Builders of welding and machining fixtures need a pneumatic swing clamp. With its arm turned aside, the work can be lifted straight in and out. The arm then swings over the work and pulls straight down, so it neither drags the part nor needs a precise height. The buyer supplies machine builders, who bolt the clamp into existing fixture designs. The interfaces below are therefore fixed, and the clamp must survive spatter, chips and years without care. The machine keeps the air on while it works; holding without air is not required.

About 1,500 a year are wanted. It is a middle-priced product: cost matters, but a jammed clamp stops a line. The maker turns, mills, grinds and assembles in house. It can buy castings, forgings, extrusions, mouldings, pressings, sintered parts, heat treatment, coatings and catalogue components.

| Need | Target or limit |
|---|---|
| Force at the spindle, 5 bar | 870 N |
| Upward load to survive at the spindle | 1,340 N |
| Air supply | 3 to 8 bar, up to 60 °C |
| Swing | 90°, anticlockwise from above to close |
| Sinking during the swing | 2 mm at most |
| Straight clamping stroke | 20 mm |
| Sideways error at the spindle while clamping | ±1.5 mm |
| Arm with fittings | up to 1.4 kg |
| One full move | 1 s at most |
| Mass with a short arm | 2 kg at most |
| Body in plan, ports included | 80 × 75 mm at most |
| Mounting | four M8 screws on a 50 mm square, from either end; faces 141.8 mm apart |
| Air fittings | 1/8 NPT, on one side, 18.5 and 107.3 mm above the base |
| Arm underside, open | 182.9 mm above the base |
| Spindle | M8, 65 mm from the swing axis |
| Position switches | magnet-operated, 6.5 × 5 mm or 4 mm round |

**Design reasoning**

**1. What loads the clamp**

The load that matters is a moment. 1,340 N at 65 mm is 87 N m on the rod, and every clamping brings up to that much. The arm must also swing at full height, and the fixed faces leave 141.8 mm for the cylinder and what moves in it.

A toggle linkage would hold without air, but it is strong only near one work height. This clamp must press anywhere in 20 mm, so I use a plain double-acting cylinder whose force follows the pressure. The price is that lost air means lost grip.

**2. The bore that the screw square allows**

I take a 50 mm bore and an 18 mm rod. Less the rod and a 6 mm dowel, the pulling area is 1,682 mm², which gives 841 N at 5 bar and 1,346 N at 8 bar.

The arm's moment presses the rod on two bearings, and their friction takes about 13% of the force at the work. With about 50 N for the seals, the spindle gets (841 − 50)/1.13 = 700 N. A full 870 N would need a bore of about 55 mm. The pockets for the M8 heads come within 28.4 mm of the axis, so a 55 mm bore with the same end rings, whose grooves are 5 mm larger than the bore, would break into them. I keep 50 mm for now, with this shortfall, and the model still has that bore and these end rings. Before release, either the buyer must agree to 870 N from about 6.2 bar, or the end pieces must be held in a way that leaves room for a 55 mm bore, and dowel and arm joint be worked out again for its greater pull.

**3. Swing first, then pull**

The usual answer is a helical groove that leads into a straight one, followed by a fixed ball. The arm then sinks as it turns: with 15 mm of travel for the swing, it sinks 15 mm. The limit is 2 mm.

So I separate the motions:

- A 6 mm pin across the piston runs in a helical slot through the rod, of 60 mm lead. Fifteen millimetres of piston travel make 90°.
- A guide pin at the rod's foot runs in two L-shaped tracks of a fixed guide. In the level legs the rod cannot sink, so it turns. In the upright legs it cannot turn, so it descends.
- The rod travels 21.3 mm, of which 20 mm are straight. The rest rounds the corner of the L.

Rollers alone would sink early into that corner. Needle rollers of 10 mm therefore carry most of the swing, and the guide pin's flat sole carries the last degrees. Opening loads the rollers most, since the air then also lifts the rod's foot: 0.8 × 1,935 = 1,548 N at 8 bar, or 774 N each, against a static rating of 1,570 N.

Before friction, the helix gives 841 N × 60 mm/2π = 8 N m at 5 bar. I estimate 4 N m after it. A 1.4 kg arm with its mass at 65 mm has 0.006 kg m²; reaching 480°/s in 0.05 s takes about 1 N m.

**4. Keeping the piston from turning**

An oval piston would do it, but its bore could not be turned and honed round and its seals would be special. I use a ground 6 mm dowel, 16.5 mm off the axis. It is pressed 17 mm into the guide and steadied in the gland.

At 8 bar without friction the helix makes 12.9 N m, or 780 N on the dowel. Even as a simply supported beam over 76 mm it sees 780 × 76/4 N mm on 21 mm³, about 700 MPa. That calls for a hardened pin. The load reverses in every cycle, so the pin's fatigue strength at the edge of the press fit must still be worked out. Its bending does not set the arm's angle; the tracks do.

**5. Holding the rod straight**

A bronze bush in the gland and the guide's ground bore carry the rod. They act about 121 mm apart at the bottom and about 114 mm at the top of the straight stroke. The worst reaction is 1,340 × 65/114 = 764 N, or 3.5 MPa on the 18 × 12 mm bush. Bending at the journal is 87 N m on 566 mm³, about 154 MPa. The helical slot's centreline stays within 45° of the clamped arm's neutral plane, so it spares the fibres that work hardest.

**6. An arm joint that must stay shut**

Two flats turn the arm, a fitted shank centres it and an M12 lock nut holds it. On the rod's narrow shoulder an aluminium arm would see about 700 MPa, beyond its yield. A hardened ring spreads the load to below 300 MPa. Between ring and rod it is still about 965 MPa, so both are hardened.

Forty newton metres on the nut give about 16.7 kN if the nylon takes none of them. Acting 7.5 mm from the axis, this would keep the seat shut up to 125 N m.

**7. Keeping air in and spatter out**

The gland holds a rod seal below the bush and a wiper above it. A cup under the arm overlaps the gland's neck through the whole stroke, with 0.5 mm of radial clearance. Two lip seals between piston and rod stay on plain rod above the helix.

Each port ends in a 1.1 mm orifice that limits the speed. At 480°/s a 1.4 kg arm still brings about 0.2 J to the end of its swing. For such an arm the instructions therefore call for an exhaust throttle in each air line, set so that a full move takes about 0.7 s; at that 52 mm/s the energy is less than half. The threads are straight, 1/8-27 NPSF, in which a taper fitting wedges. Both hoses leave from one rib. There are no cables inside; switch leads run along the body's slots.

**8. Making 1,500 a year**

- **Body:** 6063-T6 from its own extrusion die, then bored, milled, honed and hard anodised. One die forms the rib, screw channels and eight switch slots that would otherwise be milled on every piece. The section of about 1,590 mm² weighs 0.6 kg; in steel it would weigh 1.8 kg.
- **Gland, cap, piston, cover:** 6061-T6, turned; all but the cover are anodised. The quantity does not justify casting tools.
- **Rod, guide, guide pin:** 16MnCr5, machined soft, case-hardened and ground where they bear.
- **Arm seat:** 42CrMo4, turned, hardened and ground.
- **Arm:** 7075-T6, profiled on its side from flat bar.
- **Small parts:** phosphor bronze dowel bush, free-cutting steel pin retainer, bumpers die-cut from nitrile sheet.
- **Bought:** cam followers, pins, rod bush, seals, wear band, magnet ring, spiral rings, screws, washers and nut.

**9. Assembly and service**

1. Fit bush, seals, wiper and bumper to the gland, and dowel bush, seals and magnet to the piston.
2. Press the dowel into the guide and glue in its bumper. Pin the cap and fit its O-ring. Glue the cover to the arm seat.
3. Pin the guide pin into the rod's fork and screw in the rollers.
4. Grease. Lower the guide over the rod, then the piston from above, so its seals never cross the helix.
5. Insert cam pin and retainer; the wear band shuts them in. Screw on the cap.
6. Slide this cartridge into the body from below and wind in the lower ring.
7. Fit gland, upper ring and side screw, then seat, arm and nut. Hold the arm while tightening.
8. Cycle at low pressure; check angle, stroke and leakage.

For a new rod seal or wiper, only the nut, the arm, its seat with the cover, the side screw, the upper ring and the gland come off.

**10. Check against the brief**

| Target | Verdict |
|---|---|
| 870 N at 5 bar | Missed: about 700 N; 870 N needs about 6.2 bar |
| Survive 1,340 N | Not yet shown: the plain journal sees 154 MPa, but slotted rod and arm must be worked out for fatigue. At the arm's notch and hole, 87 N m on 587 mm³ is 148 MPa before the sharp corners count; they may need radii. At the joint, 87 N m and another 10 N m from the lifting force need 31 of the nut's 40 N m; what the nylon takes must be measured and added to the tightening torque, and the nut's real preload is to be tested |
| 3 to 8 bar, 60 °C | To be tested, above all starting at 3 bar |
| 90°, anticlockwise | Met |
| Sinking | Met: 1.3 mm |
| Straight stroke | Met: 20 mm |
| Sideways error | To be tested: play in tracks, fork, keys and arm notch can add up to about ±1.2°, or ±1.4 mm, at the top of the straight stroke, a thin margin |
| 1.4 kg arm | To be tested, with the throttles in the air lines set to 0.7 s |
| 1 s | To be tested; 36.3 mm at 80 mm/s is 0.45 s, or 0.7 s as throttled for a 1.4 kg arm |
| Mass | Met: about 1.6 kg |
| Plan | Met: 71 × 64 mm, or 74 × 64 mm over the side screw's head |
| Mounting, arm height, spindle | Met as given |
| 1/8 NPT fittings | Positions met; sealing in the straight thread to be tested |
| Switches | Slots for both sizes; switching to be tested |
| Spatter, chips, years without care | To be tested in a long run with spatter and chips; the number of cycles is to be asked of the buyer |
| Middle price | Open until parts and extrusion die are quoted |

Some walls are thin: 0.9 mm between ring groove and screw pocket, 1.1 mm between the cap's screw seats and the air, and 1.5 mm outside the dowel bush. The first must be worked out for the ring's load at 8 bar before release.

design.py (build123d, millimetres) builds the pieces and their assembly, and ends with product, the parts list, where each made piece names the folder of its shop programs. Its other words: bodies: what moves as one, the first standing still; joins: how the copies of a body hold; joints: a tree, each at 0 in the pose drawn; after: joints that move first; flexible: thin and springy; stops: copies that meet at the end of a range; loops: pins that close a linkage; order: each copy with the way it comes from, and how far; show: about six seconds of the product at work; stands: false if it is held, hung or bolted down; mounted: what a wall, door or bench holds; along: threaded on before the wire is fixed; carries: the load of its use; yearly: how many are made in a year; spec: the ratings, loads, sizes and flows of such a product; turn: leaves its place by turning; drives: what moves each axis; tools: tool points with their payload. Part 1 of 2:

FILE: design.py
"""Pneumatic swing clamp, 50 mm bore, left hand.

A pin across the piston runs in a helical slot through the rod, and a guide pin at the rod's foot runs
in two L-shaped tracks. Needle rollers on its ends carry the rod through the swing; its flat sole keeps
the rod up for the last degrees, where a roller would sink into the corner. The upper 15 mm of the
piston's travel swing the arm 90 degrees; the rest pulls it down on to the work, 20 mm dead straight.
Heights named _Z are above the base, at the lower end of the stroke.
"""
from math import atan2, cos, pi, radians, sin, sqrt, tan

from build123d import *


# Motion and rating
STROKE = 20  # guided straight
SWING = 90
SWING_TRAVEL = 15  # piston travel that makes the swing
HELIX_LEAD = SWING_TRAVEL * 360 / SWING
EDGE_R = 0.5  # on the guide pin's sole and on the corner that it leaves
TRACK_PLAY, SOLE_CLEAR = 0.2, 0.1  # of the rollers in their tracks; of the sole over the floor while they carry
ROD_TRAVEL = STROKE + 2 * EDGE_R + TRACK_PLAY + SOLE_CLEAR  # the edges and the play come on top of the straight stroke
LIFT = 7
CLAMP_FORCE = 870
MOST_BAR, PEAK_FORCE = 8, 1340
PISTON_SPEED = 80  # mm/s, set by the orifices

# Body
BORE = 50
BODY_SQUARE = 64
BODY_H = 141.8
RIB_W = 16.5
RIB_FACE = BODY_SQUARE / 2 + 7
PROFILE_R = 0.4
MOUNT_PITCH = 50  # four M8 or 5/16 in screws, tightened to 7 N m at most
MOUNT_R = MOUNT_PITCH / sqrt(2)
CHANNEL_W, CHANNEL_LAND = 10, 1
CHANNEL_LIP_AT = BODY_SQUARE / sqrt(2) - CHANNEL_W / 2 - CHANNEL_LAND
HEAD_POCKET_W, HEAD_POCKET_DEPTH = 14, 9.5  # for ISO 4762 M8 heads
LIP_LAND = 0.4  # takes the knife edge off each pocket's lips
LIP_AT = BODY_SQUARE / sqrt(2) - HEAD_POCKET_W / 2 - LIP_LAND
T_SLOT_AT, T_SLOT_W, T_SLOT_DEPTH = 13.4, 6.7, 5.2  # for 6.5 x 5 switches
T_SLOT_MOUTH, T_SLOT_LIP = 5.7, 1
ROUND_SLOT_D = 4.3  # for round 4 mm switches
ROUND_SLOT_AT = (RIB_W + ROUND_SLOT_D) / 2  # the rib's flanks run straight into their slots
ROUND_SLOT_SUNK, ROUND_SLOT_MOUTH = 3, 3.4
DIE_LINE_AT, DIE_LINE_R, DIE_LINE_DEPTH = -7.5, 1, 0.4
PORT_Z = (18.5, 107.3)  # release, clamp
PORT_D, PORT_PITCH, PORT_THREAD_DEPTH = 10.1, 0.941, 8.5
PORT_DRILL, PORT_DEPTH, PORT_MOUTH = 8.6, 10.5, 10.6
ORIFICE_D = 1.1  # throttles the exhaust and so sets the speed
PORT_RELIEF_D, PORT_RELIEF_W, PORT_RELIEF_RAMP = 51, 2, 1.5  # takes the piston seal past the lower orifice as it goes in
SIDE_SCREW_Z, SIDE_SCREW_L = 131, 20
SEAT_D, MOUTH_CHAMFER = 52, 1
BORE_LEAD_IN = (0.4, 0.7)  # radial and axial, for the seals
RING_GROOVE_D, RING_GROOVE_W = 55, 2.15
LOWER_RING_INSET = 4  # base to the ring's inner face
UPPER_RING_INSET = 6  # top to the ring's inner face
RING_ID, RING_T = 46.5, 2
LOWER_GROOVE_Z = LOWER_RING_INSET - RING_T
UPPER_GROOVE_Z = BODY_H - UPPER_RING_INSET + RING_T - RING_GROOVE_W
CAP_FLANGE_Z, GLAND_FLANGE_Z = 11, 127.6  # their inner faces, as the air holds them against the rings
END_PLAY = 0.25  # so that a ring goes in at any tolerance
CAP_SEAT_Z, GLAND_SEAT_Z = CAP_FLANGE_Z + END_PLAY, GLAND_FLANGE_Z - END_PLAY
KEYWAY_W, KEYWAY_END, KEYWAY_DEPTH = 3.1, 30, 9.7

# Fits, screws and pins
LEAD_IN = 0.5
BREAK = 0.3
PRESS, PIN_PRESS = 0.03, 0.02  # interference: of the dowel bush; of key pins and dowel
SPIGOT_D = BORE - 0.1
FLANGE_D, FLANGE_BREAK = SEAT_D - 0.2, 0.2  # the break clears the corner of the seat
DRILL_POINT = 140
M5, M5_PITCH, M5_DRILL, M5_CLEAR = 5, 0.8, 4.2, 5.5
M8, M8_PITCH, M8_DRILL = 8, 1.25, 6.8
PIN_D = 6  # cam pin and dowel
KEY_PIN_D, KEY_PIN_L, KEY_PIN_OUT = 3, 10, 3
KEY_PIN_DEPTH = KEY_PIN_L - KEY_PIN_OUT + 0.5

# Seals and bumpers
O_RING_ID, O_RING_CORD = 46, 2
O_GROOVE_D, O_GROOVE_W = 46.8, 2.7
LIP_GROOVE_D, LIP_GROOVE_W, LIP_SEAL_H = 24, 3.8, 3.5
LIP_PRELOAD = 0.35
BUMPER_ID, BUMPER_OD, BUMPER_T, BUMPER_SUNK = 18.8, 25, 2, 1
BUMPER_SEAT_D = BUMPER_OD + 0.4

# Bottom cap
CAP_Z, CAP_TOP_Z = 1.5, 15.8
CAP_BOSS_D = 42  # leaves room to wind in the ring
CAP_GROOVE_Z = 12.1
KEY_PIN_Z = (LOWER_RING_INSET + CAP_FLANGE_Z) / 2  # in the middle of the flange, with 2 mm of wall above and below
FOOT_WELL_D, FOOT_WELL_Z = 19, 8  # room for the rod's foot
SCREW_SEAT_D, SCREW_SEAT_Z = 10, 7  # open to the outside: the wall between these seats and the well holds the air
WASHER_OD, WASHER_T = 9, 1

# Guide
GUIDE_Z, GUIDE_D, GUIDE_H = 11, 44, 35.7
PILOT_D = GUIDE_D + 0.1
GUIDE_HEAD_D, GUIDE_FOOT_H = 48, 14  # the head leaves the dowel's seat 4.5 mm of wall to the outside, as to the bore
GUIDE_HEAD_FROM = GUIDE_FOOT_H + (GUIDE_HEAD_D - GUIDE_D) / 2
WEB_ANGLE = 225  # the webs between the two tracks lie here and opposite
SCREW_CIRCLE_R, GUIDE_SCREW_L = 15, 12
GUIDE_TAP_DEPTH, GUIDE_DRILL_DEPTH = 9, 12
CLOCK_ANGLE = WEB_ANGLE - 90
CLOCK_HOLE_D, CLOCK_HOLE_DEPTH = 3.1, 4.5
RELIEF_D = 18.6  # where guide and piston stand clear of the rod
GUIDE_SOFT_H = GUIDE_TAP_DEPTH + 0.5  # stays soft for the threads
GUIDE_RELIEF_H = GUIDE_SOFT_H + 1  # so the rod bears on hard steel only

# Rollers: miniature needle cam followers, size CFS 5, static rating 1570 N each
ROLLER_D, ROLLER_L = 10, 6
ROLLER_PLATE_D, ROLLER_PLATE_T, RACE_D, ROLLER_SOCKET = 8, 1, 7, 3
ROLLER_STUD_L, ROLLER_THREAD_L = 10, 5

# Guide pin and its tracks
GUIDE_PIN_Z, GUIDE_PIN_L, GUIDE_PIN_W = 16.8, 27, ROLLER_D
SOLE_AT = ROLLER_D / 2 - SOLE_CLEAR  # sole and back lie this far from the rollers' axis
STUD_HOLE_DEPTH = ROLLER_STUD_L + 1.5 * M5_PITCH
SPRING_PIN_D, SPRING_PIN_BORE, SPRING_PIN_L = 4, 2.4, 16
TRACK_W = ROLLER_D + TRACK_PLAY
TRACK_END = TRACK_W / 2 + 0.3  # the level leg runs on past the end of the swing
TRACK_ROOF = GUIDE_PIN_Z + ROD_TRAVEL + ROLLER_D / 2 - GUIDE_Z
TRACK_FLOOR = TRACK_ROOF - TRACK_W
TRACK_TOP_R = 4.8
BLEND_FROM, BLEND_R = 12.5, 2  # the rollers' part of the corner, on which they set the sole down

# Anti-turn dowel, rooted in the guide and steadied in the gland
DOWEL_R, DOWEL_L, DOWEL_PRESSED = 16.5, 100, 17
DOWEL_Z = GUIDE_Z + GUIDE_H - DOWEL_PRESSED
DOWEL_SEAT_DEPTH, DOWEL_SEAT_R = DOWEL_PRESSED + 0.5, 1
DOWEL_CLEAR_D, DOWEL_TIP_D, DOWEL_TIP_DEPTH = 6.5, 6.1, 8.5
DOWEL_BUSH_D, DOWEL_BUSH_L = 11, 11
DOWEL_BUSH_BORE = PIN_D + 0.1  # closes by 0.02 when pressed in
DOWEL_SEAL_CORD, DOWEL_GROOVE_D, DOWEL_GROOVE_W = 1.5, 8.65, 2  # 12% squeeze
DOWEL_SEAL_ID = (PIN_D + DOWEL_GROOVE_D) / 2 - DOWEL_SEAL_CORD  # as the groove presses it on to the dowel
DOWEL_GROOVE_FROM = (DOWEL_BUSH_L - DOWEL_GROOVE_W) / 2

# Piston, heights above its own underside
PISTON_Z = GUIDE_Z + GUIDE_H + BUMPER_T - BUMPER_SUNK
PISTON_D, PISTON_H = 49.5, 37.5
CROWN_D, CROWN_FROM, CROWN_TAPER = 48, 20.5, 1  # relieved, so that the upper port is never covered
BAND_GROOVE_D, BAND_FROM, BAND_GROOVE_W, BAND_W = 47, 2, 10, 9.7
SEAL_GROOVE_D, SEAL_FROM, SEAL_GROOVE_W = 43, 14, 4.5
MAGNET_GROOVE_D, MAGNET_FROM, MAGNET_GROOVE_W = 42, 27, 5
INNER_SEALS_FROM = (26.5, 31.8)  # both stay on plain rod above the helix
CAM_PIN_AT, CAM_PIN_L = 7, 36
CAM_PIN_END = CAM_PIN_L / 2
CAM_HOLE_D, CAM_HOLE_END, KNOCK_OUT_D = PIN_D + 0.03, CAM_PIN_END + 0.7, 4
RETAINER_SEAT_D, RETAINER_L, RETAINER_HOLE_D = 7, 5, 3
RETAINER_D = RETAINER_SEAT_D - 0.05
PISTON_ANGLE = WEB_ANGLE - 90

# Gland
GLAND_Z = PISTON_Z + PISTON_H + SWING_TRAVEL + ROD_TRAVEL + BUMPER_T - BUMPER_SUNK
GLAND_TOP_Z = BODY_H - UPPER_RING_INSET
NECK_D, NECK_TOP_Z = 29.5, 158.6  # inside the cover over the whole stroke
NECK_MOUTH_D, NECK_MOUTH_Z = 26.5, 155  # room for the arm seat
GLAND_GROOVE_Z = 123.7
ROD_SEAL_Z = 131.5  # its groove lies above the hole for the dowel's tip
ROD_CLEAR_D = 18.4
# ISO 2795 bush in an H7 seat: it is sold 0.04 oversize, and pressed in on an m5 mandrel that leaves its bore at 18 H7
BUSH_D, BUSH_OVERSIZE, BUSH_L, BUSH_Z = 22, 0.04, 12, 137.4
WIPER_GROOVE_D, WIPER_GROOVE_W, WIPER_Z, WIPER_MOUTH_D = 25, 3, 150.7, 22.6
LOCK_SLOT_W, LOCK_SLOT_L, LOCK_SLOT_TO = 5.1, 5.7, 18  # the side screw's tip takes the torque, the ring the pressure

# Arm, cover and nut
ARM_OPEN_Z = 182.9
ARM_Z = ARM_OPEN_Z - ROD_TRAVEL
ARM_SQUARE, ARM_TIP_H = 24, 12
ARM_L, ARM_BACK, REACH = 88, 11, 65
ARM_NOSE = ARM_L - ARM_BACK
SLOPE_FROM, SLOPE_BLEND_R, NOSE_CHAMFER = 13, 30, 4
FLATS_AF, NOTCH_DEPTH = 12.5, 6.5
NOTCH_W = FLATS_AF + 0.05
ARM_HOLE_D = 12.5  # reamed
COVER_D, COVER_H, COVER_EDGE_R = 33.5, 24.8, 1.5
COVER_ID, COVER_TOP_T, COVER_CLEAR = 30.5, 2, 0.3  # the cover stands clear of the arm and carries nothing
# DIN 985 M12, tightened to 40 N m: its 16.7 kN keep the arm's seat shut up to 125 N m, against 87 N m at 8 bar
NUT_AF, NUT_HEX_H, NUT_H = 19, 9.3, 12
NUT_COLLAR_D, NUT_BEAD_D, NUT_BEAD_H, NUT_MOUTH_D = 18, 17, 1.1, 14

# Rod
ROD_BORE = 18
ROD_D = ROD_BORE - 0.07  # before its 15 microns of chrome
PRONG_L, STUD_PROUD = 3, 1.7  # the fork reaches below the guide pin, and so never leaves the guide's bore
ROD_Z = GUIDE_PIN_Z - SOLE_AT - PRONG_L
ROD_TOP_Z = ARM_Z + ARM_SQUARE + NUT_H + STUD_PROUD
ROD_L = ROD_TOP_Z - ROD_Z
ARM_SEAT_H = 4
SHOULDER_AT = ARM_Z - ARM_SEAT_H - ROD_Z
TANG_D, FLAT_ROOT_R, SHANK_ROOT_R = 17.4, 0.5, 1
TANG_TO = ARM_Z + NOTCH_DEPTH - SHANK_ROOT_R - 0.1 - ROD_Z
SHANK_D, SHANK_TO = ARM_HOLE_D - 0.05, ARM_Z + 19 - ROD_Z  # centres the arm
STUD_D, STUD_PITCH, STUD_THREAD_L, STUD_CHAMFER = 12, 1.75, 16, 1.2
CENTRE_D = 3.5
ROD_LEAD_IN = ((ROD_D - TANG_D) / 2, 1.2)  # radial and axial, for the seals
CROSS_HOLE_AT = GUIDE_PIN_Z - ROD_Z
FORK_W, FORK_DEPTH = GUIDE_PIN_W + 0.05, CROSS_HOLE_AT + SOLE_AT
HELIX_FROM = PISTON_Z + CAM_PIN_AT - ROD_Z
HELIX_W = PIN_D + 0.2

# Arm seat: a hardened ring between the rod's shoulder and the arm
ARM_SEAT_D, ARM_SEAT_FLANGE_D = 22, 25
ARM_SEAT_FLANGE_H = ARM_SEAT_H - COVER_TOP_T - COVER_CLEAR
ARM_SEAT_BORE, ARM_SEAT_AF, ARM_SEAT_CORNER_R = TANG_D + 0.1, FLATS_AF + 2 * FLAT_ROOT_R, 2
COVER_HOLE_D = ARM_SEAT_D + 0.1

ON_FLOOR = (Align.CENTER, Align.CENTER, Align.MIN)


def polar(radius, angle):
    return radius * cos(radians(angle)), radius * sin(radians(angle))


def half_section(*corners):
    """The half section of a round piece, from (diameter, height) corners."""
    with BuildSketch(Plane.XZ) as section:
        Polygon(*[(d / 2, z) for d, z in corners], align=None)
    return section.sketch


def band(inner_d, outer_d, start, width):
    """The half section of a plain ring or groove."""
    return half_section((inner_d, start), (outer_d, start), (outer_d, start + width), (inner_d, start + width))


def corner_channels(width, lip_at):
    """Four channels round the mounting screws, open toward the corners, with a land on each lip."""
    with BuildSketch() as channels:
        with PolarLocations(MOUNT_R + width / 2, 4, 45):
            SlotCenterToCenter(width, width)
        with PolarLocations(lip_at, 4, 45):
            Rectangle(width, 2 * width, align=(Align.MIN, Align.CENTER))
    return channels.sketch


def body_profile():
    """The outside of the extrusion: port rib, corner channels and eight switch slots."""
    half = BODY_SQUARE / 2
    with BuildSketch() as profile:
        Rectangle(BODY_SQUARE, BODY_SQUARE)
        Rectangle(RIB_FACE, RIB_W, align=(Align.MIN, Align.CENTER))
        add(corner_channels(CHANNEL_W, CHANNEL_LIP_AT), mode=Mode.SUBTRACT)
        with GridLocations(2 * T_SLOT_AT, BODY_SQUARE - T_SLOT_LIP - T_SLOT_DEPTH, 2, 2):
            Rectangle(T_SLOT_W, T_SLOT_DEPTH - T_SLOT_LIP, mode=Mode.SUBTRACT)
        with GridLocations(2 * T_SLOT_AT, BODY_SQUARE, 2, 2):
            Rectangle(T_SLOT_MOUTH, T_SLOT_DEPTH, mode=Mode.SUBTRACT)
        with GridLocations(BODY_SQUARE - 2 * ROUND_SLOT_SUNK, 2 * ROUND_SLOT_AT, 2, 2):
            Circle(ROUND_SLOT_D / 2, mode=Mode.SUBTRACT)
        with GridLocations(BODY_SQUARE, 2 * ROUND_SLOT_AT, 2, 2):
            Rectangle(2 * ROUND_SLOT_SUNK, ROUND_SLOT_MOUTH, mode=Mode.SUBTRACT)
        with Locations((half - ROUND_SLOT_SUNK, 0)):
            with GridLocations(0, RIB_W + ROUND_SLOT_D / 2, 1, 2):
                Rectangle(ROUND_SLOT_SUNK, ROUND_SLOT_D / 2, align=(Align.MIN, Align.CENTER), mode=Mode.SUBTRACT)
        on_faces = [v for v in profile.vertices() if max(abs(v.X), abs(v.Y)) > half - 0.01]
        on_lips = [v for v in profile.vertices() if (abs(v.X) + abs(v.Y)) / sqrt(2) > CHANNEL_LIP_AT - 0.01]
        fillet(set(on_faces + on_lips), PROFILE_R)
        slot_floors = [v for v in profile.vertices() if abs(abs(v.Y) - half + T_SLOT_DEPTH) < 0.01]
        fillet(slot_floors, PROFILE_R)
        with Locations((DIE_LINE_AT, DIE_LINE_DEPTH - DIE_LINE_R - half)):
            Circle(DIE_LINE_R, mode=Mode.SUBTRACT)
    return profile.sketch


def port_relief():
    """The (diameter, height) corners of the shallow recess into which the lower orifice opens."""
    low, high = PORT_Z[0] - PORT_RELIEF_W / 2, PORT_Z[0] + PORT_RELIEF_W / 2
    return [(BORE, low - PORT_RELIEF_RAMP), (PORT_RELIEF_D, low), (PORT_RELIEF_D, high), (BORE, high + PORT_RELIEF_RAMP)]


def make_body():
    lead_r, lead_l = BORE_LEAD_IN
    mouth_d = SEAT_D + 2 * MOUTH_CHAMFER
    with BuildPart() as body:
        extrude(body_profile(), amount=BODY_H)
        # Bore, with a seat for an end piece at each end
        revolve(half_section(
            (0, 0), (mouth_d, 0), (SEAT_D, MOUTH_CHAMFER), (SEAT_D, CAP_SEAT_Z),
            (BORE + 2 * lead_r, CAP_SEAT_Z), (BORE, CAP_SEAT_Z + lead_l),
            (BORE, GLAND_SEAT_Z - lead_l), (BORE + 2 * lead_r, GLAND_SEAT_Z),
            (SEAT_D, GLAND_SEAT_Z), (SEAT_D, BODY_H - MOUTH_CHAMFER), (mouth_d, BODY_H), (0, BODY_H),
        ), Axis.Z, mode=Mode.SUBTRACT)
        for start in (LOWER_GROOVE_Z, UPPER_GROOVE_Z):
            revolve(band(BORE, RING_GROOVE_D, start, RING_GROOVE_W), Axis.Z, mode=Mode.SUBTRACT)
        revolve(half_section(*port_relief()), Axis.Z, mode=Mode.SUBTRACT)
        # Pockets for the mounting screws' heads, at both ends
        for start in (0, BODY_H - HEAD_POCKET_DEPTH):
            with BuildSketch(Plane.XY.offset(start)):
                add(corner_channels(HEAD_POCKET_W, LIP_AT))
            extrude(amount=HEAD_POCKET_DEPTH, mode=Mode.SUBTRACT)
        # Keyway for the bottom cap
        with BuildSketch():
            with Locations((KEYWAY_END / 2, 0)):
                SlotOverall(KEYWAY_END, KEYWAY_W)
        extrude(amount=KEYWAY_DEPTH, mode=Mode.SUBTRACT)
        # Ports and side screw
        rib = Plane.YZ.offset(RIB_FACE)
        with Locations(rib):
            with Locations(*[(0, z) for z in PORT_Z]):
                CounterSinkHole(PORT_D / 2, PORT_MOUTH / 2, PORT_THREAD_DEPTH, 90)
                Hole(PORT_DRILL / 2, PORT_DEPTH)
                Hole(ORIFICE_D / 2, RIB_FACE)
            with Locations((0, SIDE_SCREW_Z)):
                Hole(M5 / 2, RIB_FACE)
    return body.part


def make_gland():
    flange, top, neck = GLAND_FLANGE_Z - GLAND_Z, GLAND_TOP_Z - GLAND_Z, NECK_TOP_Z - GLAND_Z
    bush, wiper, mouth = BUSH_Z - GLAND_Z, WIPER_Z - GLAND_Z, NECK_MOUTH_Z - GLAND_Z
    with BuildPart() as gland:
        revolve(half_section(
            (BUMPER_SEAT_D, 0), (SPIGOT_D - 2 * LEAD_IN, 0), (SPIGOT_D, LEAD_IN), (SPIGOT_D, flange),
            (FLANGE_D - 2 * FLANGE_BREAK, flange), (FLANGE_D, flange + FLANGE_BREAK),
            (FLANGE_D, top - BREAK), (FLANGE_D - 2 * BREAK, top), (NECK_D, top),
            (NECK_D, neck - LEAD_IN), (NECK_D - 2 * LEAD_IN, neck), (NECK_MOUTH_D, neck), (NECK_MOUTH_D, mouth),
            (WIPER_MOUTH_D, mouth), (WIPER_MOUTH_D, wiper), (BUSH_D, wiper - LEAD_IN), (BUSH_D, bush),
            (ROD_CLEAR_D, bush), (ROD_CLEAR_D, BUMPER_SUNK), (BUMPER_SEAT_D, BUMPER_SUNK),
        ), Axis.Z)
        # Grooves for O-ring, rod seal and wiper
        revolve(band(O_GROOVE_D, BORE, GLAND_GROOVE_Z - GLAND_Z, O_GROOVE_W), Axis.Z, mode=Mode.SUBTRACT)
        revolve(band(ROD_BORE, LIP_GROOVE_D, ROD_SEAL_Z - GLAND_Z, LIP_GROOVE_W), Axis.Z, mode=Mode.SUBTRACT)
        revolve(band(ROD_BORE, WIPER_GROOVE_D, wiper, WIPER_GROOVE_W), Axis.Z, mode=Mode.SUBTRACT)
        # Hole for the dowel's tip and slot for the side screw's tip
        with Locations(Location(polar(DOWEL_R, WEB_ANGLE)) * Rot(X=180)):
            CounterSinkHole(DOWEL_TIP_D / 2, DOWEL_TIP_D / 2 + LEAD_IN, DOWEL_TIP_DEPTH, 90)
        with BuildSketch(Plane.YZ.offset(LOCK_SLOT_TO)):
            with Locations((0, SIDE_SCREW_Z - GLAND_Z)):
                SlotOverall(LOCK_SLOT_L, LOCK_SLOT_W, rotation=90)
        extrude(amount=SEAT_D / 2, mode=Mode.SUBTRACT)
    return gland.part


def make_bottom_cap():
    # Closes the bore and carries the guide
    ring, flange, well, floor, top = (z - CAP_Z for z in (LOWER_RING_INSET, CAP_FLANGE_Z, FOOT_WELL_Z, GUIDE_Z, CAP_TOP_Z))
    with BuildPart() as cap:
        revolve(half_section(
            (0, 0), (CAP_BOSS_D - 2 * LEAD_IN, 0), (CAP_BOSS_D, LEAD_IN), (CAP_BOSS_D, ring),
            (FLANGE_D, ring), (FLANGE_D, flange - FLANGE_BREAK), (FLANGE_D - 2 * FLANGE_BREAK, flange),
            (SPIGOT_D, flange), (SPIGOT_D, top - LEAD_IN),
            (SPIGOT_D - 2 * LEAD_IN, top), (PILOT_D + 2 * LEAD_IN, top), (PILOT_D, top - LEAD_IN),
            (PILOT_D, floor), (FOOT_WELL_D, floor), (FOOT_WELL_D, well), (0, well),
        ), Axis.Z)
        revolve(band(O_GROOVE_D, BORE, CAP_GROOVE_Z - CAP_Z, O_GROOVE_W), Axis.Z, mode=Mode.SUBTRACT)
        # Guide screws, from below
        with PolarLocations(SCREW_CIRCLE_R, 2, WEB_ANGLE):
            with Locations(Rot(X=180)):
                CounterBoreHole(M5_CLEAR / 2, SCREW_SEAT_D / 2, SCREW_SEAT_Z - CAP_Z)
        # One pin clocks the guide on the cap, the other the cap in the body
        with Locations((*polar(SCREW_CIRCLE_R, CLOCK_ANGLE), floor)):
            Hole((KEY_PIN_D - PIN_PRESS) / 2, KEY_PIN_DEPTH)
        with Locations(Plane.YZ.offset(SEAT_D / 2)):
            with Locations((0, KEY_PIN_Z - CAP_Z)):
                Hole((KEY_PIN_D - PIN_PRESS) / 2, KEY_PIN_DEPTH)
    return cap.part


def track_outline(corner_r):
    """One L-track seen from outside: its upright leg is open at the foot, its level leg at the side."""
    half = TRACK_W / 2
    with BuildSketch() as outline:
        Polygon((half, 0), (half, TRACK_ROOF), (-GUIDE_D, TRACK_ROOF), (-GUIDE_D, TRACK_FLOOR),
                (-half, TRACK_FLOOR), (-half, 0), align=None)
        fillet(outline.vertices().sort_by_distance((half, TRACK_ROOF))[0], TRACK_TOP_R)
        fillet(outline.vertices().sort_by_distance((-half, TRACK_FLOOR))[0], corner_r)
    return outline.sketch


def make_guide():
    # Bears the rod's foot and orders swing and stroke
    recess = GUIDE_H - BUMPER_SUNK
    with BuildPart() as guide:
        revolve(half_section(
            (RELIEF_D + 2 * LEAD_IN, 0), (GUIDE_D - 2 * LEAD_IN, 0), (GUIDE_D, LEAD_IN),
            (GUIDE_D, GUIDE_FOOT_H), (GUIDE_HEAD_D, GUIDE_HEAD_FROM),
            (GUIDE_HEAD_D, GUIDE_H - LEAD_IN), (GUIDE_HEAD_D - 2 * LEAD_IN, GUIDE_H), (BUMPER_SEAT_D, GUIDE_H),
            (BUMPER_SEAT_D, recess), (ROD_BORE + 2 * LEAD_IN, recess), (ROD_BORE, recess - LEAD_IN),
            (ROD_BORE, GUIDE_RELIEF_H + 2 * LEAD_IN), (RELIEF_D, GUIDE_RELIEF_H), (RELIEF_D, LEAD_IN),
        ), Axis.Z)
        # Two opposed L-tracks: an upright leg on the x axis, and a level leg a quarter turn clockwise
        for side in (1, -1):
            for start, corner_r in ((0, EDGE_R), (BLEND_FROM, BLEND_R)):
                with BuildSketch(Plane(origin=(side * start, 0, 0), x_dir=(0, side, 0), z_dir=(side, 0, 0))):
                    add(track_outline(corner_r))
                extrude(amount=GUIDE_D, mode=Mode.SUBTRACT)
            with BuildSketch(Plane(origin=(0, 0, 0), x_dir=(side, 0, 0), z_dir=(0, -side, 0))):
                with Locations((0, TRACK_FLOOR + TRACK_W / 2)):
                    RectangleRounded(2 * TRACK_END, TRACK_W, EDGE_R)
            extrude(amount=GUIDE_D, mode=Mode.SUBTRACT)
        # Screws and clocking pin below, the dowel's seat above
        with PolarLocations(SCREW_CIRCLE_R, 2, WEB_ANGLE):
            with Locations(Rot(X=180)):
                Hole(M5 / 2, GUIDE_TAP_DEPTH)
                Hole(M5_DRILL / 2, GUIDE_DRILL_DEPTH)
            with Locations((0, 0, GUIDE_DRILL_DEPTH)):
                Cone(M5_DRILL / 2, 0, M5_DRILL / 2 / tan(radians(DRILL_POINT / 2)), align=ON_FLOOR, mode=Mode.SUBTRACT)
        with Locations(polar(SCREW_CIRCLE_R, CLOCK_ANGLE)):
            Hole(CLOCK_HOLE_D / 2, CLOCK_HOLE_DEPTH)
        with Locations((*polar(DOWEL_R, WEB_ANGLE), GUIDE_H)):
            CounterSinkHole((PIN_D - PIN_PRESS) / 2, PIN_D / 2 + BREAK, DOWEL_SEAT_DEPTH, 90)
        fillet(guide.edges(Select.LAST).filter_by(GeomType.CIRCLE).sort_by(Axis.Z)[0], DOWEL_SEAT_R)
    return guide.part


def make_guide_pin():
    # Lies in the rod's fork, round back up and flat sole down, with a roller screwed into each end
    half = GUIDE_PIN_W / 2
    with BuildPart() as pin:
        with BuildSketch(Plane.YZ) as section:
            with BuildLine():
                Polyline((-half, SOLE_AT - half), (-half, -SOLE_AT), (half, -SOLE_AT), (half, SOLE_AT - half))
                CenterArc((0, SOLE_AT - half), half, 0, 180)
            make_face()
            fillet(section.vertices().group_by(Axis.Y)[0], EDGE_R)
        extrude(amount=GUIDE_PIN_L / 2, both=True)
        with Locations(*[Plane((side * GUIDE_PIN_L / 2, 0, 0), z_dir=(side, 0, 0)) for side in (1, -1)]):
            CounterSinkHole(M5 / 2, M5 / 2 + BREAK, STUD_HOLE_DEPTH, 90)
            Hole(M5_DRILL / 2, GUIDE_PIN_L)
        with Locations(Plane.XZ):
            Hole(SPRING_PIN_D / 2, GUIDE_PIN_W)
    return pin.part


def make_piston():
    # Drives the rod by the cam pin. It rides on its band and on plain rod, and is relieved where it passes the helix
    with BuildPart() as piston:
        revolve(half_section(
            (RELIEF_D + 2 * LEAD_IN, 0), (PISTON_D - 2 * LEAD_IN, 0), (PISTON_D, LEAD_IN),
            (PISTON_D, CROWN_FROM - CROWN_TAPER), (CROWN_D, CROWN_FROM), (CROWN_D, PISTON_H - LEAD_IN),
            (CROWN_D - 2 * LEAD_IN, PISTON_H), (ROD_BORE + 2 * LEAD_IN, PISTON_H),
            (ROD_BORE, PISTON_H - LEAD_IN), (ROD_BORE, INNER_SEALS_FROM[0]), (RELIEF_D, INNER_SEALS_FROM[0]), (RELIEF_D, LEAD_IN),
        ), Axis.Z)
        # Grooves for wear band, seal and magnet outside, and for two lip seals inside
        revolve(band(BAND_GROOVE_D, BORE, BAND_FROM, BAND_GROOVE_W), Axis.Z, mode=Mode.SUBTRACT)
        revolve(band(SEAL_GROOVE_D, BORE, SEAL_FROM, SEAL_GROOVE_W), Axis.Z, mode=Mode.SUBTRACT)
        revolve(band(MAGNET_GROOVE_D, BORE, MAGNET_FROM, MAGNET_GROOVE_W), Axis.Z, mode=Mode.SUBTRACT)
        for start in INNER_SEALS_FROM:
            revolve(band(ROD_D, LIP_GROOVE_D, start, LIP_GROOVE_W), Axis.Z, mode=Mode.SUBTRACT)
        # Stepped cross bore for the cam pin and its retainer, with a hole to push them out
        with Locations(Plane.YZ.offset(BORE / 2)):
            with Locations((0, CAM_PIN_AT)):
                CounterBoreHole(CAM_HOLE_D / 2, RETAINER_SEAT_D / 2, BORE / 2 - CAM_PIN_END, BORE / 2 + CAM_HOLE_END)
                Hole(KNOCK_OUT_D / 2, BORE)
        # Way for the dowel: bush seat and clearance hole
        with Locations(Location((0, DOWEL_R, 0)) * Rot(X=180)):
            CounterSinkHole((DOWEL_BUSH_D - PRESS) / 2, DOWEL_BUSH_D / 2 + BREAK, DOWEL_BUSH_L, 90)
            Hole(DOWEL_CLEAR_D / 2, PISTON_H)
    return piston.part


def helix_outline(x):
    """The section at x of the room that a cross pin sweeps as it turns and rises through the rod."""
    radius, rise, end = HELIX_W / 2, HELIX_LEAD / (2 * pi), radians(SWING / 2)
    steps = [k / 8 for k in range(9)]

    def on_pin(turn, around):
        return x * tan(turn) + radius * cos(around) / cos(turn), rise * turn + radius * sin(around)

    def contact(turn, side):
        """Where round the pin it touches the flank on that side."""
        around = 0
        for _ in range(12):
            around = atan2(-(x + side * radius * cos(around) * sin(turn)) / cos(turn), rise)
        return around if side > 0 else around + pi

    with BuildSketch(Plane.YZ.offset(x)) as outline:
        with Locations((0, HELIX_FROM + SWING_TRAVEL / 2)):
            with BuildLine(mode=Mode.PRIVATE) as rim:
                for side in (1, -1):
                    turns = [side * end * (2 * s - 1) for s in steps]
                    Spline(*[on_pin(turn, contact(turn, side)) for turn in turns])
                    first = contact(turns[-1], side)
                    span = (contact(turns[-1], -side) - first) % (2 * pi)
                    Spline(*[on_pin(turns[-1], first + span * s) for s in steps])
            add(Face(rim.wire()))
    return outline.sketch


def make_rod():
    with BuildPart() as rod:
        revolve(half_section(
            (0, 0), (ROD_D - 2 * LEAD_IN, 0), (ROD_D, LEAD_IN), (ROD_D, SHOULDER_AT - ROD_LEAD_IN[1]),
            (TANG_D, SHOULDER_AT), (TANG_D, TANG_TO - LEAD_IN), (TANG_D - 2 * LEAD_IN, TANG_TO),
            (SHANK_D, TANG_TO), (SHANK_D, SHANK_TO - LEAD_IN), (STUD_D, SHANK_TO),
            (STUD_D, ROD_L - STUD_CHAMFER), (STUD_D - 2 * STUD_CHAMFER, ROD_L),
            (CENTRE_D, ROD_L), (0, ROD_L - CENTRE_D / 2 / tan(radians(30))),
        ), Axis.Z)
        step = rod.edges().filter_by(GeomType.CIRCLE).filter_by_position(Axis.Z, TANG_TO - 0.01, TANG_TO + 0.01)
        fillet(step.sort_by(SortBy.RADIUS)[0], SHANK_ROOT_R)
        # Two flats that drive the arm, with round roots
        with BuildSketch(Plane.YZ.shift_origin((0, 0, SHOULDER_AT + ARM_SQUARE / 2))):
            with GridLocations(FLATS_AF + ROD_BORE, 0, 2, 1):
                RectangleRounded(ROD_BORE, ARM_SQUARE, FLAT_ROOT_R)
        extrude(amount=ROD_BORE, both=True, mode=Mode.SUBTRACT)
        # Helical slot, and the fork for the guide pin with the hole for its spring pin
        loft([helix_outline(x) for x in range(-10, 11, 2)], mode=Mode.SUBTRACT)
        with BuildSketch(Plane.YZ):
            SlotOverall(2 * FORK_DEPTH, FORK_W, rotation=90)
        extrude(amount=ROD_BORE, both=True, mode=Mode.SUBTRACT)
        with Locations(Plane.XZ):
            with Locations((0, CROSS_HOLE_AT)):
                Hole(SPRING_PIN_D / 2, ROD_BORE)
    return rod.part


def make_arm_seat():
    # Takes the nut's pull and the arm's moment from the rod's narrow shoulder to two wide pads of the arm
    with BuildPart() as seat:
        revolve(half_section(
            (0, 0), (ARM_SEAT_FLANGE_D - 2 * BREAK, 0), (ARM_SEAT_FLANGE_D, BREAK), (ARM_SEAT_FLANGE_D, ARM_SEAT_FLANGE_H),
            (ARM_SEAT_D, ARM_SEAT_FLANGE_H), (ARM_SEAT_D, ARM_SEAT_H - BREAK), (ARM_SEAT_D - 2 * BREAK, ARM_SEAT_H), (0, ARM_SEAT_H),
        ), Axis.Z)
        step = seat.edges().filter_by(GeomType.CIRCLE).filter_by_position(Axis.Z, ARM_SEAT_FLANGE_H - 0.01, ARM_SEAT_FLANGE_H + 0.01)
        fillet(step.sort_by(SortBy.RADIUS)[0], EDGE_R)
        with BuildSketch() as opening:
            Circle(ARM_SEAT_BORE / 2)
            Rectangle(ARM_SEAT_D, ARM_SEAT_AF, mode=Mode.INTERSECT)
            fillet([v for v in opening.vertices() if abs(v.Y) > 1], ARM_SEAT_CORNER_R)
        extrude(amount=ARM_SEAT_H, mode=Mode.SUBTRACT)
    return seat.part


def make_weld_cover():
    ceiling = COVER_H - COVER_TOP_T
    with BuildPart() as cover:
        Cylinder(COVER_D / 2, COVER_H, align=ON_FLOOR)
        fillet(cover.edges().sort_by(Axis.Z)[-1], COVER_EDGE_R)
        Hole(COVER_ID / 2, ceiling)
        chamfer(cover.edges().group_by(Axis.Z)[0], BREAK)
        # Hole for the arm seat
        with Locations(Pos(Z=ceiling) * Rot(X=180)):
            CounterSinkHole(COVER_HOLE_D / 2, COVER_HOLE_D / 2 + LEAD_IN, COVER_TOP_T, 90)
    return cover.part


def make_arm():
    with BuildPart() as arm:
        with BuildSketch(Plane.YZ) as side:
            Polygon((-ARM_NOSE, 0), (ARM_BACK, 0), (ARM_BACK, ARM_SQUARE), (-SLOPE_FROM, ARM_SQUARE),
                    (-ARM_NOSE, ARM_TIP_H), align=None)
            fillet(side.vertices().group_by(Axis.Y)[-1].sort_by(Axis.X)[0], SLOPE_BLEND_R)
        extrude(amount=ARM_SQUARE / 2, both=True)
        with BuildSketch():
            with Locations((0, -ARM_NOSE)):
                with GridLocations(ARM_SQUARE, 0, 2, 1):
                    RegularPolygon(NOSE_CHAMFER, 4)
        extrude(amount=ARM_SQUARE, mode=Mode.SUBTRACT)
        # Notch over the rod's flats, hole for its shank, M8 thread for the spindle
        Box(ARM_SQUARE, NOTCH_W, NOTCH_DEPTH, align=ON_FLOOR, mode=Mode.SUBTRACT)
        Hole(ARM_HOLE_D / 2, ARM_SQUARE)
        with Locations((0, -REACH)):
            Hole(M8 / 2, ARM_SQUARE)
    return arm.part


def turned_sleeve(inner_d, outer_d, length):
    """A plain ring with a lead-in on both edges of its first end."""
    with BuildPart() as ring:
        Cylinder(outer_d / 2, length, align=ON_FLOOR)
        Hole(inner_d / 2, length)
        chamfer(ring.edges().group_by(Axis.Z)[0], BREAK)
    return ring.part


def make_dowel_bush():
    # Slides on the dowel. Its O-ring lies in a groove, and is renewed with the bush in place
    with BuildPart() as bush:
        add(turned_sleeve(DOWEL_BUSH_BORE, DOWEL_BUSH_D, DOWEL_BUSH_L))
        revolve(band(PIN_D, DOWEL_GROOVE_D, DOWEL_GROOVE_FROM, DOWEL_GROOVE_W), Axis.Z, mode=Mode.SUBTRACT)
    return bush.part


def make_pin_retainer():
    # A plug behind the cam pin, shut in by the wear band
    return turned_sleeve(RETAINER_HOLE_D, RETAINER_D, RETAINER_L)


def make_bumper():
    # Stops the piston at each end of its travel
    with BuildPart() as bumper:
        revolve(band(BUMPER_ID, BUMPER_OD, 0, BUMPER_T), Axis.Z)
    return bumper.part



def make_pin(diameter, length):
    with BuildPart() as pin:
        Cylinder(diameter / 2, length, align=ON_FLOOR)
        chamfer(pin.edges().filter_by(GeomType.CIRCLE), diameter / 10)
    return pin.part


def make_spring_pin():
    with BuildPart() as pin:
        add(make_pin(SPRING_PIN_D, SPRING_PIN_L))
        Hole(SPRING_PIN_BORE / 2, SPRING_PIN_L)
        Box(SPRING_PIN_D, 0.6, SPRING_PIN_L, align=(Align.MIN, Align.CENTER, Align.MIN), mode=Mode.SUBTRACT)
    return pin.part


def make_roller_stud():
    """The fixed part of a cam follower, with the face that bears on the guide pin on z = 0."""
    low, high = ROLLER_PLATE_T - 0.05, ROLLER_PLATE_T + ROLLER_L + 0.05
    head = 2 * ROLLER_PLATE_T + ROLLER_L
    with BuildPart() as stud:
        revolve(half_section(
            (0, -ROLLER_STUD_L), (M5 - 2 * LEAD_IN, -ROLLER_STUD_L), (M5, LEAD_IN - ROLLER_STUD_L), (M5, 0),
            (ROLLER_PLATE_D, 0), (ROLLER_PLATE_D, low), (RACE_D - 0.04, low), (RACE_D - 0.04, high),
            (ROLLER_PLATE_D, high), (ROLLER_PLATE_D, head), (0, head),
        ), Axis.Z)
        with BuildSketch(Plane.XY.offset(head)):
            RegularPolygon(ROLLER_SOCKET / 2, 6, major_radius=False)
        extrude(amount=-ROLLER_SOCKET, mode=Mode.SUBTRACT)
    return stud.part


def make_roller():
    """The outer ring of a cam follower, which turns on needles."""
    with BuildPart() as roller:
        revolve(band(RACE_D, ROLLER_D, ROLLER_PLATE_T, ROLLER_L), Axis.Z)
        fillet(roller.edges().filter_by(GeomType.CIRCLE).group_by(SortBy.RADIUS)[-1], BREAK)
    return roller.part


def make_rod_bush():
    with BuildPart() as bush:
        revolve(band(ROD_BORE, BUSH_D + BUSH_OVERSIZE, 0, BUSH_L), Axis.Z)
        chamfer(bush.edges().filter_by(GeomType.CIRCLE), BREAK)
    return bush.part


def make_o_ring(inner_d, cord):
    with BuildPart() as ring:
        Torus((inner_d + cord) / 2, cord / 2)
    return ring.part


def make_lip_seal():
    """A U-ring with its heel on z = 0 and its lips up."""
    inner, outer, high = ROD_BORE, LIP_GROOVE_D, LIP_SEAL_H
    with BuildPart() as seal:
        revolve(half_section(
            (inner + 0.3, 0), (outer, 0), (outer + 2 * LIP_PRELOAD, high - 0.5), (outer - 1.2, high),
            (outer - 2.4, high / 2), (inner + 2.4, high / 2), (inner + 1.2, high), (inner - 2 * LIP_PRELOAD, high - 0.5),
        ), Axis.Z)
    return seal.part


def make_piston_seal():
    """A double-acting seal with a lip each way, its middle on z = 0."""
    root, lip, half = SEAL_GROOVE_D - 0.2, BORE + 2 * LIP_PRELOAD, SEAL_GROOVE_W / 2 - 0.15
    upper = [(lip, half - 0.4), (BORE - 1.2, half), (BORE - 2.6, half / 2), (root + 2.8, half / 2), (root + 2, half), (root, half)]
    with BuildPart() as seal:
        revolve(half_section((BORE - 0.2, 0), *upper, *[(d, -z) for d, z in reversed(upper)]), Axis.Z)
    return seal.part


def make_wiper():
    inner, outer, high = ROD_BORE, WIPER_GROOVE_D, WIPER_GROOVE_W
    with BuildPart() as wiper:
        revolve(half_section(
            (inner + 1.5, 0), (outer + 0.2, 0), (outer + 0.2, high), (WIPER_MOUTH_D - 0.6, high),
            (inner + 0.8, high + 1.2), (inner - 2 * LIP_PRELOAD, high + 1), (inner + 1.5, high - 1.2),
        ), Axis.Z)
    return wiper.part


def make_split_ring(inner_d, outer_d, width):
    """Wear band or magnet, with a scarf cut that lets it spring over the piston."""
    with BuildPart() as ring:
        revolve(band(inner_d, outer_d, 0, width), Axis.Z)
        with Locations((-outer_d / 2, 0, width / 2)):
            Box(outer_d / 4, 1, 2 * width, rotation=(30, 0, 0), mode=Mode.SUBTRACT)
    return ring.part


def make_retaining_ring():
    """Two turns of flat wire; the ends of the turns leave a notch in each face."""
    with BuildPart() as ring:
        revolve(band(RING_ID, RING_GROOVE_D, 0, RING_T), Axis.Z)
        with Locations((RING_ID / 2, 4, 0), (RING_ID / 2, -4, RING_T / 2)):
            Box(12, 6, RING_T / 2, align=ON_FLOOR, mode=Mode.SUBTRACT)
    return ring.part


def make_washer():
    with BuildPart() as washer:
        revolve(band(M5 + 0.2, WASHER_OD, 0, WASHER_T), Axis.Z)
    return washer.part


def make_socket_screw(length, head, socket_af, socket_top):
    """An M5 screw under the head of that half section."""
    with BuildPart() as screw:
        revolve(head, Axis.Z)
        revolve(half_section((0, -length), (M5 - 1.2, -length), (M5, 0.6 - length), (M5, 0), (0, 0)), Axis.Z)
        with BuildSketch(Plane.XY.offset(socket_top)):
            RegularPolygon(socket_af / 2, 6, major_radius=False)
        extrude(amount=-0.65 * socket_af, mode=Mode.SUBTRACT)
    return screw.part


def make_guide_screw():
    head = half_section((0, 0), (8.5, 0), (8.5, 4.5), (7.7, 5), (0, 5))
    return make_socket_screw(GUIDE_SCREW_L, head, 4, 5)


def make_side_screw():
    with BuildSketch(Plane.XZ) as head:
        with BuildLine():
            Polyline((2, 2.75), (0, 2.75), (0, 0), (4.75, 0), (4.75, 0.4))
            RadiusArc((2, 2.75), (4.75, 0.4), 5)
        make_face()
    return make_socket_screw(SIDE_SCREW_L, head.sketch, 3, 2.75)


def make_lock_nut():
    corners_d = NUT_AF + 3.5
    with BuildPart() as nut:
        with BuildSketch():
            RegularPolygon(NUT_AF / 2, 6, major_radius=False, rotation=30)
        extrude(amount=NUT_HEX_H)
        revolve(half_section((0, 0), (NUT_AF - 0.5, 0), (corners_d, 1), (corners_d, NUT_HEX_H - 1),
                             (NUT_AF - 0.5, NUT_HEX_H), (0, NUT_HEX_H)), Axis.Z, mode=Mode.INTERSECT)
        # Collar, and its bead rolled over the nylon insert
        Cylinder(NUT_COLLAR_D / 2, NUT_H - NUT_BEAD_H, align=ON_FLOOR)
        fillet(nut.edges().sort_by(Axis.Z)[-1], 0.4)
        Cylinder(NUT_BEAD_D / 2, NUT_H, align=ON_FLOOR)
        fillet(nut.edges().sort_by(Axis.Z)[-1], 0.9)
        with Locations((0, 0, NUT_H)):
            CounterBoreHole(STUD_D / 2, NUT_MOUTH_D / 2, 0.6)
    return nut.part

if __name__ == "__main__":
    rod_at = Location((0, 0, LIFT))
    piston_at = Location((0, 0, PISTON_Z + LIFT), (0, 0, PISTON_ANGLE))
    along_x, upside_down = Rot(Y=90), Rot(X=180)
    pin_ends = [Location((0, 0, GUIDE_PIN_Z + LIFT), (0, 0, angle)) * along_x * Pos(Z=GUIDE_PIN_L / 2) for angle in (0, 180)]
    screw_seats = [Pos(*polar(SCREW_CIRCLE_R, WEB_ANGLE + angle), SCREW_SEAT_Z) * upside_down for angle in (0, 180)]
    lip_seal, bumper, retaining_ring = make_lip_seal(), make_bumper(), make_retaining_ring()
    end_o_ring, key_pin = make_o_ring(O_RING_ID, O_RING_CORD), make_pin(KEY_PIN_D, KEY_PIN_L)
    roller, roller_stud = make_roller(), make_roller_stud()
    washer, guide_screw = make_washer(), make_guide_screw()

    assembly = Compound(children=[
        Location((0, 0, 0)) * make_body(),  # Body-1
        Location((0, 0, CAP_Z)) * make_bottom_cap(),  # Bottom cap-1
        Location((0, 0, GUIDE_Z)) * make_guide(),  # Guide-1
        Location((0, 0, GLAND_Z)) * make_gland(),  # Gland-1
        Location((0, 0, LOWER_GROOVE_Z), (0, 0, -45)) * retaining_ring,  # Retaining ring-1
        Location((0, 0, GLAND_TOP_Z), (0, 0, -45)) * retaining_ring,  # Retaining ring-2
        Location((0, 0, CAP_GROOVE_Z + O_GROOVE_W / 2)) * end_o_ring,  # End O-ring-1
        Location((0, 0, GLAND_GROOVE_Z + O_GROOVE_W / 2)) * end_o_ring,  # End O-ring-2
        Location((0, 0, PISTON_Z - BUMPER_T)) * bumper,  # Bumper-1
        Location((0, 0, GLAND_Z + BUMPER_SUNK - BUMPER_T)) * bumper,  # Bumper-2
        Location((SEAT_D / 2 + KEY_PIN_OUT - KEY_PIN_L, 0, KEY_PIN_Z)) * along_x * key_pin,  # Key pin-1
        Location((*polar(SCREW_CIRCLE_R, CLOCK_ANGLE), GUIDE_Z + KEY_PIN_OUT - KEY_PIN_L)) * key_pin,  # Key pin-2
        *[seat * washer for seat in screw_seats],  # Sealing washer
        *[seat * Pos(Z=WASHER_T) * guide_screw for seat in screw_seats],  # Guide screw
        Location((RIB_FACE, 0, SIDE_SCREW_Z)) * along_x * make_side_screw(),  # Side screw-1
        Location((*polar(DOWEL_R, WEB_ANGLE), DOWEL_Z)) * make_pin(PIN_D, DOWEL_L),  # Dowel-1
        Location((0, 0, BUSH_Z)) * make_rod_bush(),  # Rod bush-1
        Location((0, 0, WIPER_Z)) * make_wiper(),  # Wiper-1
        Location((0, 0, ROD_SEAL_Z + LIP_GROOVE_W)) * upside_down * lip_seal,  # Lip seal-1
        piston_at * make_piston(),  # Piston-1
        piston_at * Pos(Z=INNER_SEALS_FROM[0] + LIP_GROOVE_W) * upside_down * lip_seal,  # Lip seal-2
        piston_at * Pos(Z=INNER_SEALS_FROM[1]) * lip_seal,  # Lip seal-3
        piston_at * Pos(Z=SEAL_FROM + SEAL_GROOVE_W / 2) * make_piston_seal(),  # Piston seal-1
        piston_at * Pos(Z=BAND_FROM + (BAND_GROOVE_W - BAND_W) / 2) * make_split_ring(BAND_GROOVE_D, BORE - 0.06, BAND_W),  # Wear band-1
        piston_at * Pos(Z=MAGNET_FROM) * make_split_ring(MAGNET_GROOVE_D, CROWN_D, MAGNET_GROOVE_W - 0.1),  # Magnet ring-1
        piston_at * Pos(0, DOWEL_R, DOWEL_BUSH_L) * upside_down * make_dowel_bush(),  # Dowel bush-1
        piston_at * Pos(0, DOWEL_R, DOWEL_BUSH_L / 2) * make_o_ring(DOWEL_SEAL_ID, DOWEL_SEAL_CORD),  # Dowel seal-1
        piston_at * Pos(-CAM_PIN_END, 0, CAM_PIN_AT) * along_x * make_pin(PIN_D, CAM_PIN_L),  # Cam pin-1
        piston_at * Pos(CAM_PIN_END, 0, CAM_PIN_AT) * along_x * make_pin_retainer(),  # Pin retainer-1
        rod_at * Pos(Z=ROD_Z) * make_rod(),  # Rod-1
        rod_at * Pos(Z=GUIDE_PIN_Z) * make_guide_pin(),  # Guide pin-1
        rod_at * Pos(0, SPRING_PIN_L / 2, GUIDE_PIN_Z) * Rot(X=90) * make_spring_pin(),  # Spring pin-1
        *[end * roller_stud for end in pin_ends],  # Roller stud
        *[end * roller for end in pin_ends],  # Roller
        rod_at * Pos(Z=ARM_Z - ARM_SEAT_H) * make_arm_seat(),  # Arm seat-1
        rod_at * Pos(Z=ARM_Z - COVER_CLEAR - COVER_H) * make_weld_cover(),  # Weld cover-1
        rod_at * Pos(Z=ARM_Z) * make_arm(),  # Arm-1
        rod_at * Pos(Z=ARM_Z + ARM_SQUARE) * make_lock_nut(),  # Lock nut-1
    ])

UP, DOWN = [0, 0, 1], [0, 0, -1]
CLAMPED, RAISED = -LIFT, ROD_TRAVEL - LIFT
CAM_WAY = [*polar(1, PISTON_ANGLE), 0]
SPINDLE_AT = [0, -REACH, ARM_Z + LIFT]
NBR = {"material": "rubber NBR", "finish": "black rubber"}
HARD_STEEL = {"material": "bearing steel 100Cr6", "finish": "steel"}
CASE_STEEL = {"material": "case-hardening steel 16MnCr5", "finish": "steel"}
CAM_FOLLOWER = {"bought": "miniature needle cam follower CFS 5, roller 10 x 6, stud M5", **HARD_STEEL}
ROLLER_AT = GUIDE_PIN_L / 2 + ROLLER_PLATE_T + ROLLER_L / 2

product = {
    "name": "Pneumatic swing clamp, 50 mm bore, left hand",
    "yearly": 1500,
    "pieces": {
        "Body": {"folder": "body", "material": "aluminium 6063-T6", "finish": "#bebebe anodised"},
        "Gland": {"folder": "gland", "material": "aluminium 6061-T6", "finish": "black anodised"},
        "Bottom cap": {"folder": "bottom_cap", "material": "aluminium 6061-T6", "finish": "black anodised"},
        "Guide": {"folder": "guide", **CASE_STEEL},
        "Guide pin": {"folder": "guide_pin", **CASE_STEEL},
        "Piston": {"folder": "piston", "material": "aluminium 6061-T6", "finish": "#bebebe anodised"},
        # The journal is hard chromed; the head, which is all that the cover leaves in view, is blackened
        "Rod": {"folder": "rod", **CASE_STEEL, "finish": "blackened steel",
                "threads": [{"male": True, "d": STUD_D, "pitch": STUD_PITCH, "from": [0, 0, ROD_L], "to": [0, 0, ROD_L - STUD_THREAD_L]}]},
        "Arm seat": {"folder": "arm_seat", "material": "alloy steel 42CrMo4", "finish": "blackened steel"},
        "Weld cover": {"folder": "weld_cover", "material": "aluminium 6061-T6", "finish": "aluminium"},
        "Arm": {"folder": "arm", "material": "aluminium 7075-T6", "finish": "#bebebe anodised"},
        "Pin retainer": {"folder": "pin_retainer", "material": "free-cutting steel 11SMnPb30", "finish": "steel"},
        "Dowel bush": {"folder": "dowel_bush", "material": "phosphor bronze", "finish": "bronze"},
        "Bumper": {"folder": "bumper", **NBR},
        "Cam pin": {"bought": "hardened dowel pin DIN 6325 6 m6 x 36", **HARD_STEEL},
        "Roller": CAM_FOLLOWER,
        "Roller stud": {**CAM_FOLLOWER, "threads": [{"male": True, "d": M5, "pitch": M5_PITCH,
                                                     "from": [0, 0, ROLLER_THREAD_L - ROLLER_STUD_L], "to": [0, 0, -ROLLER_STUD_L]}]},
        "Spring pin": {"bought": "slotted spring pin ISO 8752 4 x 16", "material": "spring steel", "finish": "steel"},
        "Dowel": {"bought": "hardened and ground pin 6 m6 x 100", **HARD_STEEL},
        "Key pin": {"bought": "hardened dowel pin DIN 6325 3 m6 x 10", **HARD_STEEL},
        "Rod bush": {"bought": "oil-filled sintered bronze bush ISO 2795 18 x 22 x 12", "material": "sintered bronze", "finish": "bronze"},
        "Lip seal": {"bought": "pneumatic U-ring lip seal NBR 18 x 24 x 3.5", **NBR},
        "Piston seal": {"bought": "double-lip piston seal NBR 50 x 43 x 4.2", **NBR},
        "Wiper": {"bought": "rod wiper NBR 18 x 25 x 3", **NBR},
        "End O-ring": {"bought": "ORING 46x2", **NBR},
        "Dowel seal": {"bought": "ORING 6x1.5", **NBR},
        "Wear band": {"bought": "split guide ring, acetal, 50 x 47 x 9.7", "material": "acetal (POM)", "finish": "white plastic", "flexible": True},
        "Magnet ring": {"bought": "split rubber-bonded magnet ring 48 x 42 x 4.9", "material": "rubber NBR", "finish": "brown plastic", "grams": 7},
        "Retaining ring": {"bought": "two-turn spiral circlip, internal retaining ring for a 52 mm bore", "material": "spring steel", "finish": "steel", "flexible": True},
        "Sealing washer": {"bought": "copper sealing washer DIN 7603 A 5 x 9 x 1", "material": "copper", "finish": "copper"},
        "Guide screw": {"bought": "ISO4762 M5x12"},
        "Side screw": {"bought": "ISO7380 M5x20", "finish": "nickel"},
        "Lock nut": {"bought": "nylon-insert lock nut DIN 985 M12, 19 across flats, 12 high", "material": "cold-heading steel C10C", "finish": "zinc steel",
                     "threads": [{"male": False, "d": STUD_D, "pitch": STUD_PITCH, "from": [0, 0, 0], "to": [0, 0, NUT_HEX_H]}]},
    },
    "bodies": {
        "housing": ["Body-1"],
        "piston": ["Piston-1", "Lip seal-2", "Lip seal-3", "Piston seal-1", "Wear band-1", "Magnet ring-1",
                   "Dowel bush-1", "Dowel seal-1", "Cam pin-1", "Pin retainer-1"],
        "rod and arm": ["Rod-1", "Guide pin-1", "Spring pin-1", "Roller stud-1", "Roller stud-2",
                        "Arm seat-1", "Weld cover-1", "Arm-1", "Lock nut-1"],
        "roller 1": ["Roller-1"],
        "roller 2": ["Roller-2"],
    },
    # The side screw and the rollers' studs go in with thread locker, the guide screws and the dowel bush with a locker that also seals.
    # Bore, seals, dowel, helix, tracks and the rod's foot are greased for life with NLGI 2 lithium grease.
    "joins": [
        ["Rod bush-1", "Gland-1", "press"], ["Dowel-1", "Guide-1", "press"], ["Dowel bush-1", "Piston-1", "press"],
        ["Key pin-1", "Bottom cap-1", "press"], ["Key pin-2", "Bottom cap-1", "press"],
        ["Spring pin-1", "Rod-1", "press"], ["Spring pin-1", "Guide pin-1", "press"],
        ["Bumper-1", "Guide-1", "glue"], ["Bumper-2", "Gland-1", "glue"], ["Weld cover-1", "Arm seat-1", "glue"],
    ],
    # The dowel keeps the piston from turning, so the helix makes its travel and the swing one motion.
    "joints": [
        {"name": "arm", "type": "turn-slide", "on": "housing", "moves": "rod and arm", "at": [0, 0, BUSH_Z + BUSH_L / 2], "axis": UP,
         "range": {"slide": [CLAMPED, RAISED], "turn": [-SWING, 0]}, "after": {"arm.slide": RAISED}},
        {"name": "piston", "type": "screw", "on": "rod and arm", "moves": "piston", "at": [0, 0, PISTON_Z + CAM_PIN_AT + LIFT], "axis": UP,
         "pitch": HELIX_LEAD, "range": [0, SWING]},
        *[{"name": roller, "type": "hinge", "on": "rod and arm", "moves": roller, "at": [side * ROLLER_AT, 0, GUIDE_PIN_Z + LIFT], "axis": [1, 0, 0]}
          for roller, side in (("roller 1", 1), ("roller 2", -1))],
    ],
    "loops": [{"between": ["housing", "piston"], "type": "slot", "at": [*polar(DOWEL_R, WEB_ANGLE), PISTON_Z + LIFT + DOWEL_BUSH_L / 2],
               "axis": [*polar(1, WEB_ANGLE), 0], "along": UP}],
    "stops": [
        {"joint": "arm.slide", "at": CLAMPED, "between": ["Piston-1", "Bumper-1"]},
        {"joint": "arm.slide", "at": RAISED, "between": ["Roller-1", "Guide-1"]},
        {"joint": "arm.turn", "at": 0, "between": ["Roller-1", "Guide-1"]},
        {"joint": "arm.turn", "at": -SWING, "between": ["Piston-1", "Bumper-2"]},
    ],
    # One double-acting cylinder on 3 to 8 bar: the upper port clamps, the lower one releases. Nothing is electric.
    "drives": [{"joint": "arm.slide", "by": ["Body-1", "Piston-1"], "rated": CLAMP_FORCE, "peak": PEAK_FORCE, "speed": PISTON_SPEED, "brake": False}],
    "tools": [{"on": "Arm-1", "at": SPINDLE_AT, "payload_kg": 1.4}],
    "carries": [{"on": ["Arm-1"], "newtons": CLAMP_FORCE, "way": UP}],
    "stands": False,
    "mounted": ["Body-1"],
    "spec": {
        "size": [None, ARM_NOSE + BODY_SQUARE / 2, ROD_TOP_Z + LIFT],
        "grams": 1510 + 81,  # clamp and short arm
        "mates": [["Body-1", "1/8 NPT"], ["Body-1", "holes 50"], ["Arm-1", "M8"]],
        "loads": [{"on": "Arm-1", "newtons": PEAK_FORCE, "way": UP, "at": SPINDLE_AT}, {"in": "Body-1", "bar": MOST_BAR}],
        "flows": [
            {"of": "air", "bar": MOST_BAR, "in": [RIB_FACE - 2, 0, PORT_Z[1]], "out": [DOWEL_R, 0, GLAND_Z - 10], "bore": ORIFICE_D},
            {"of": "air", "bar": MOST_BAR, "in": [RIB_FACE - 2, 0, PORT_Z[0]], "out": [DOWEL_R, 0, PISTON_Z + LIFT / 2], "bore": ORIFICE_D},
        ],
    },
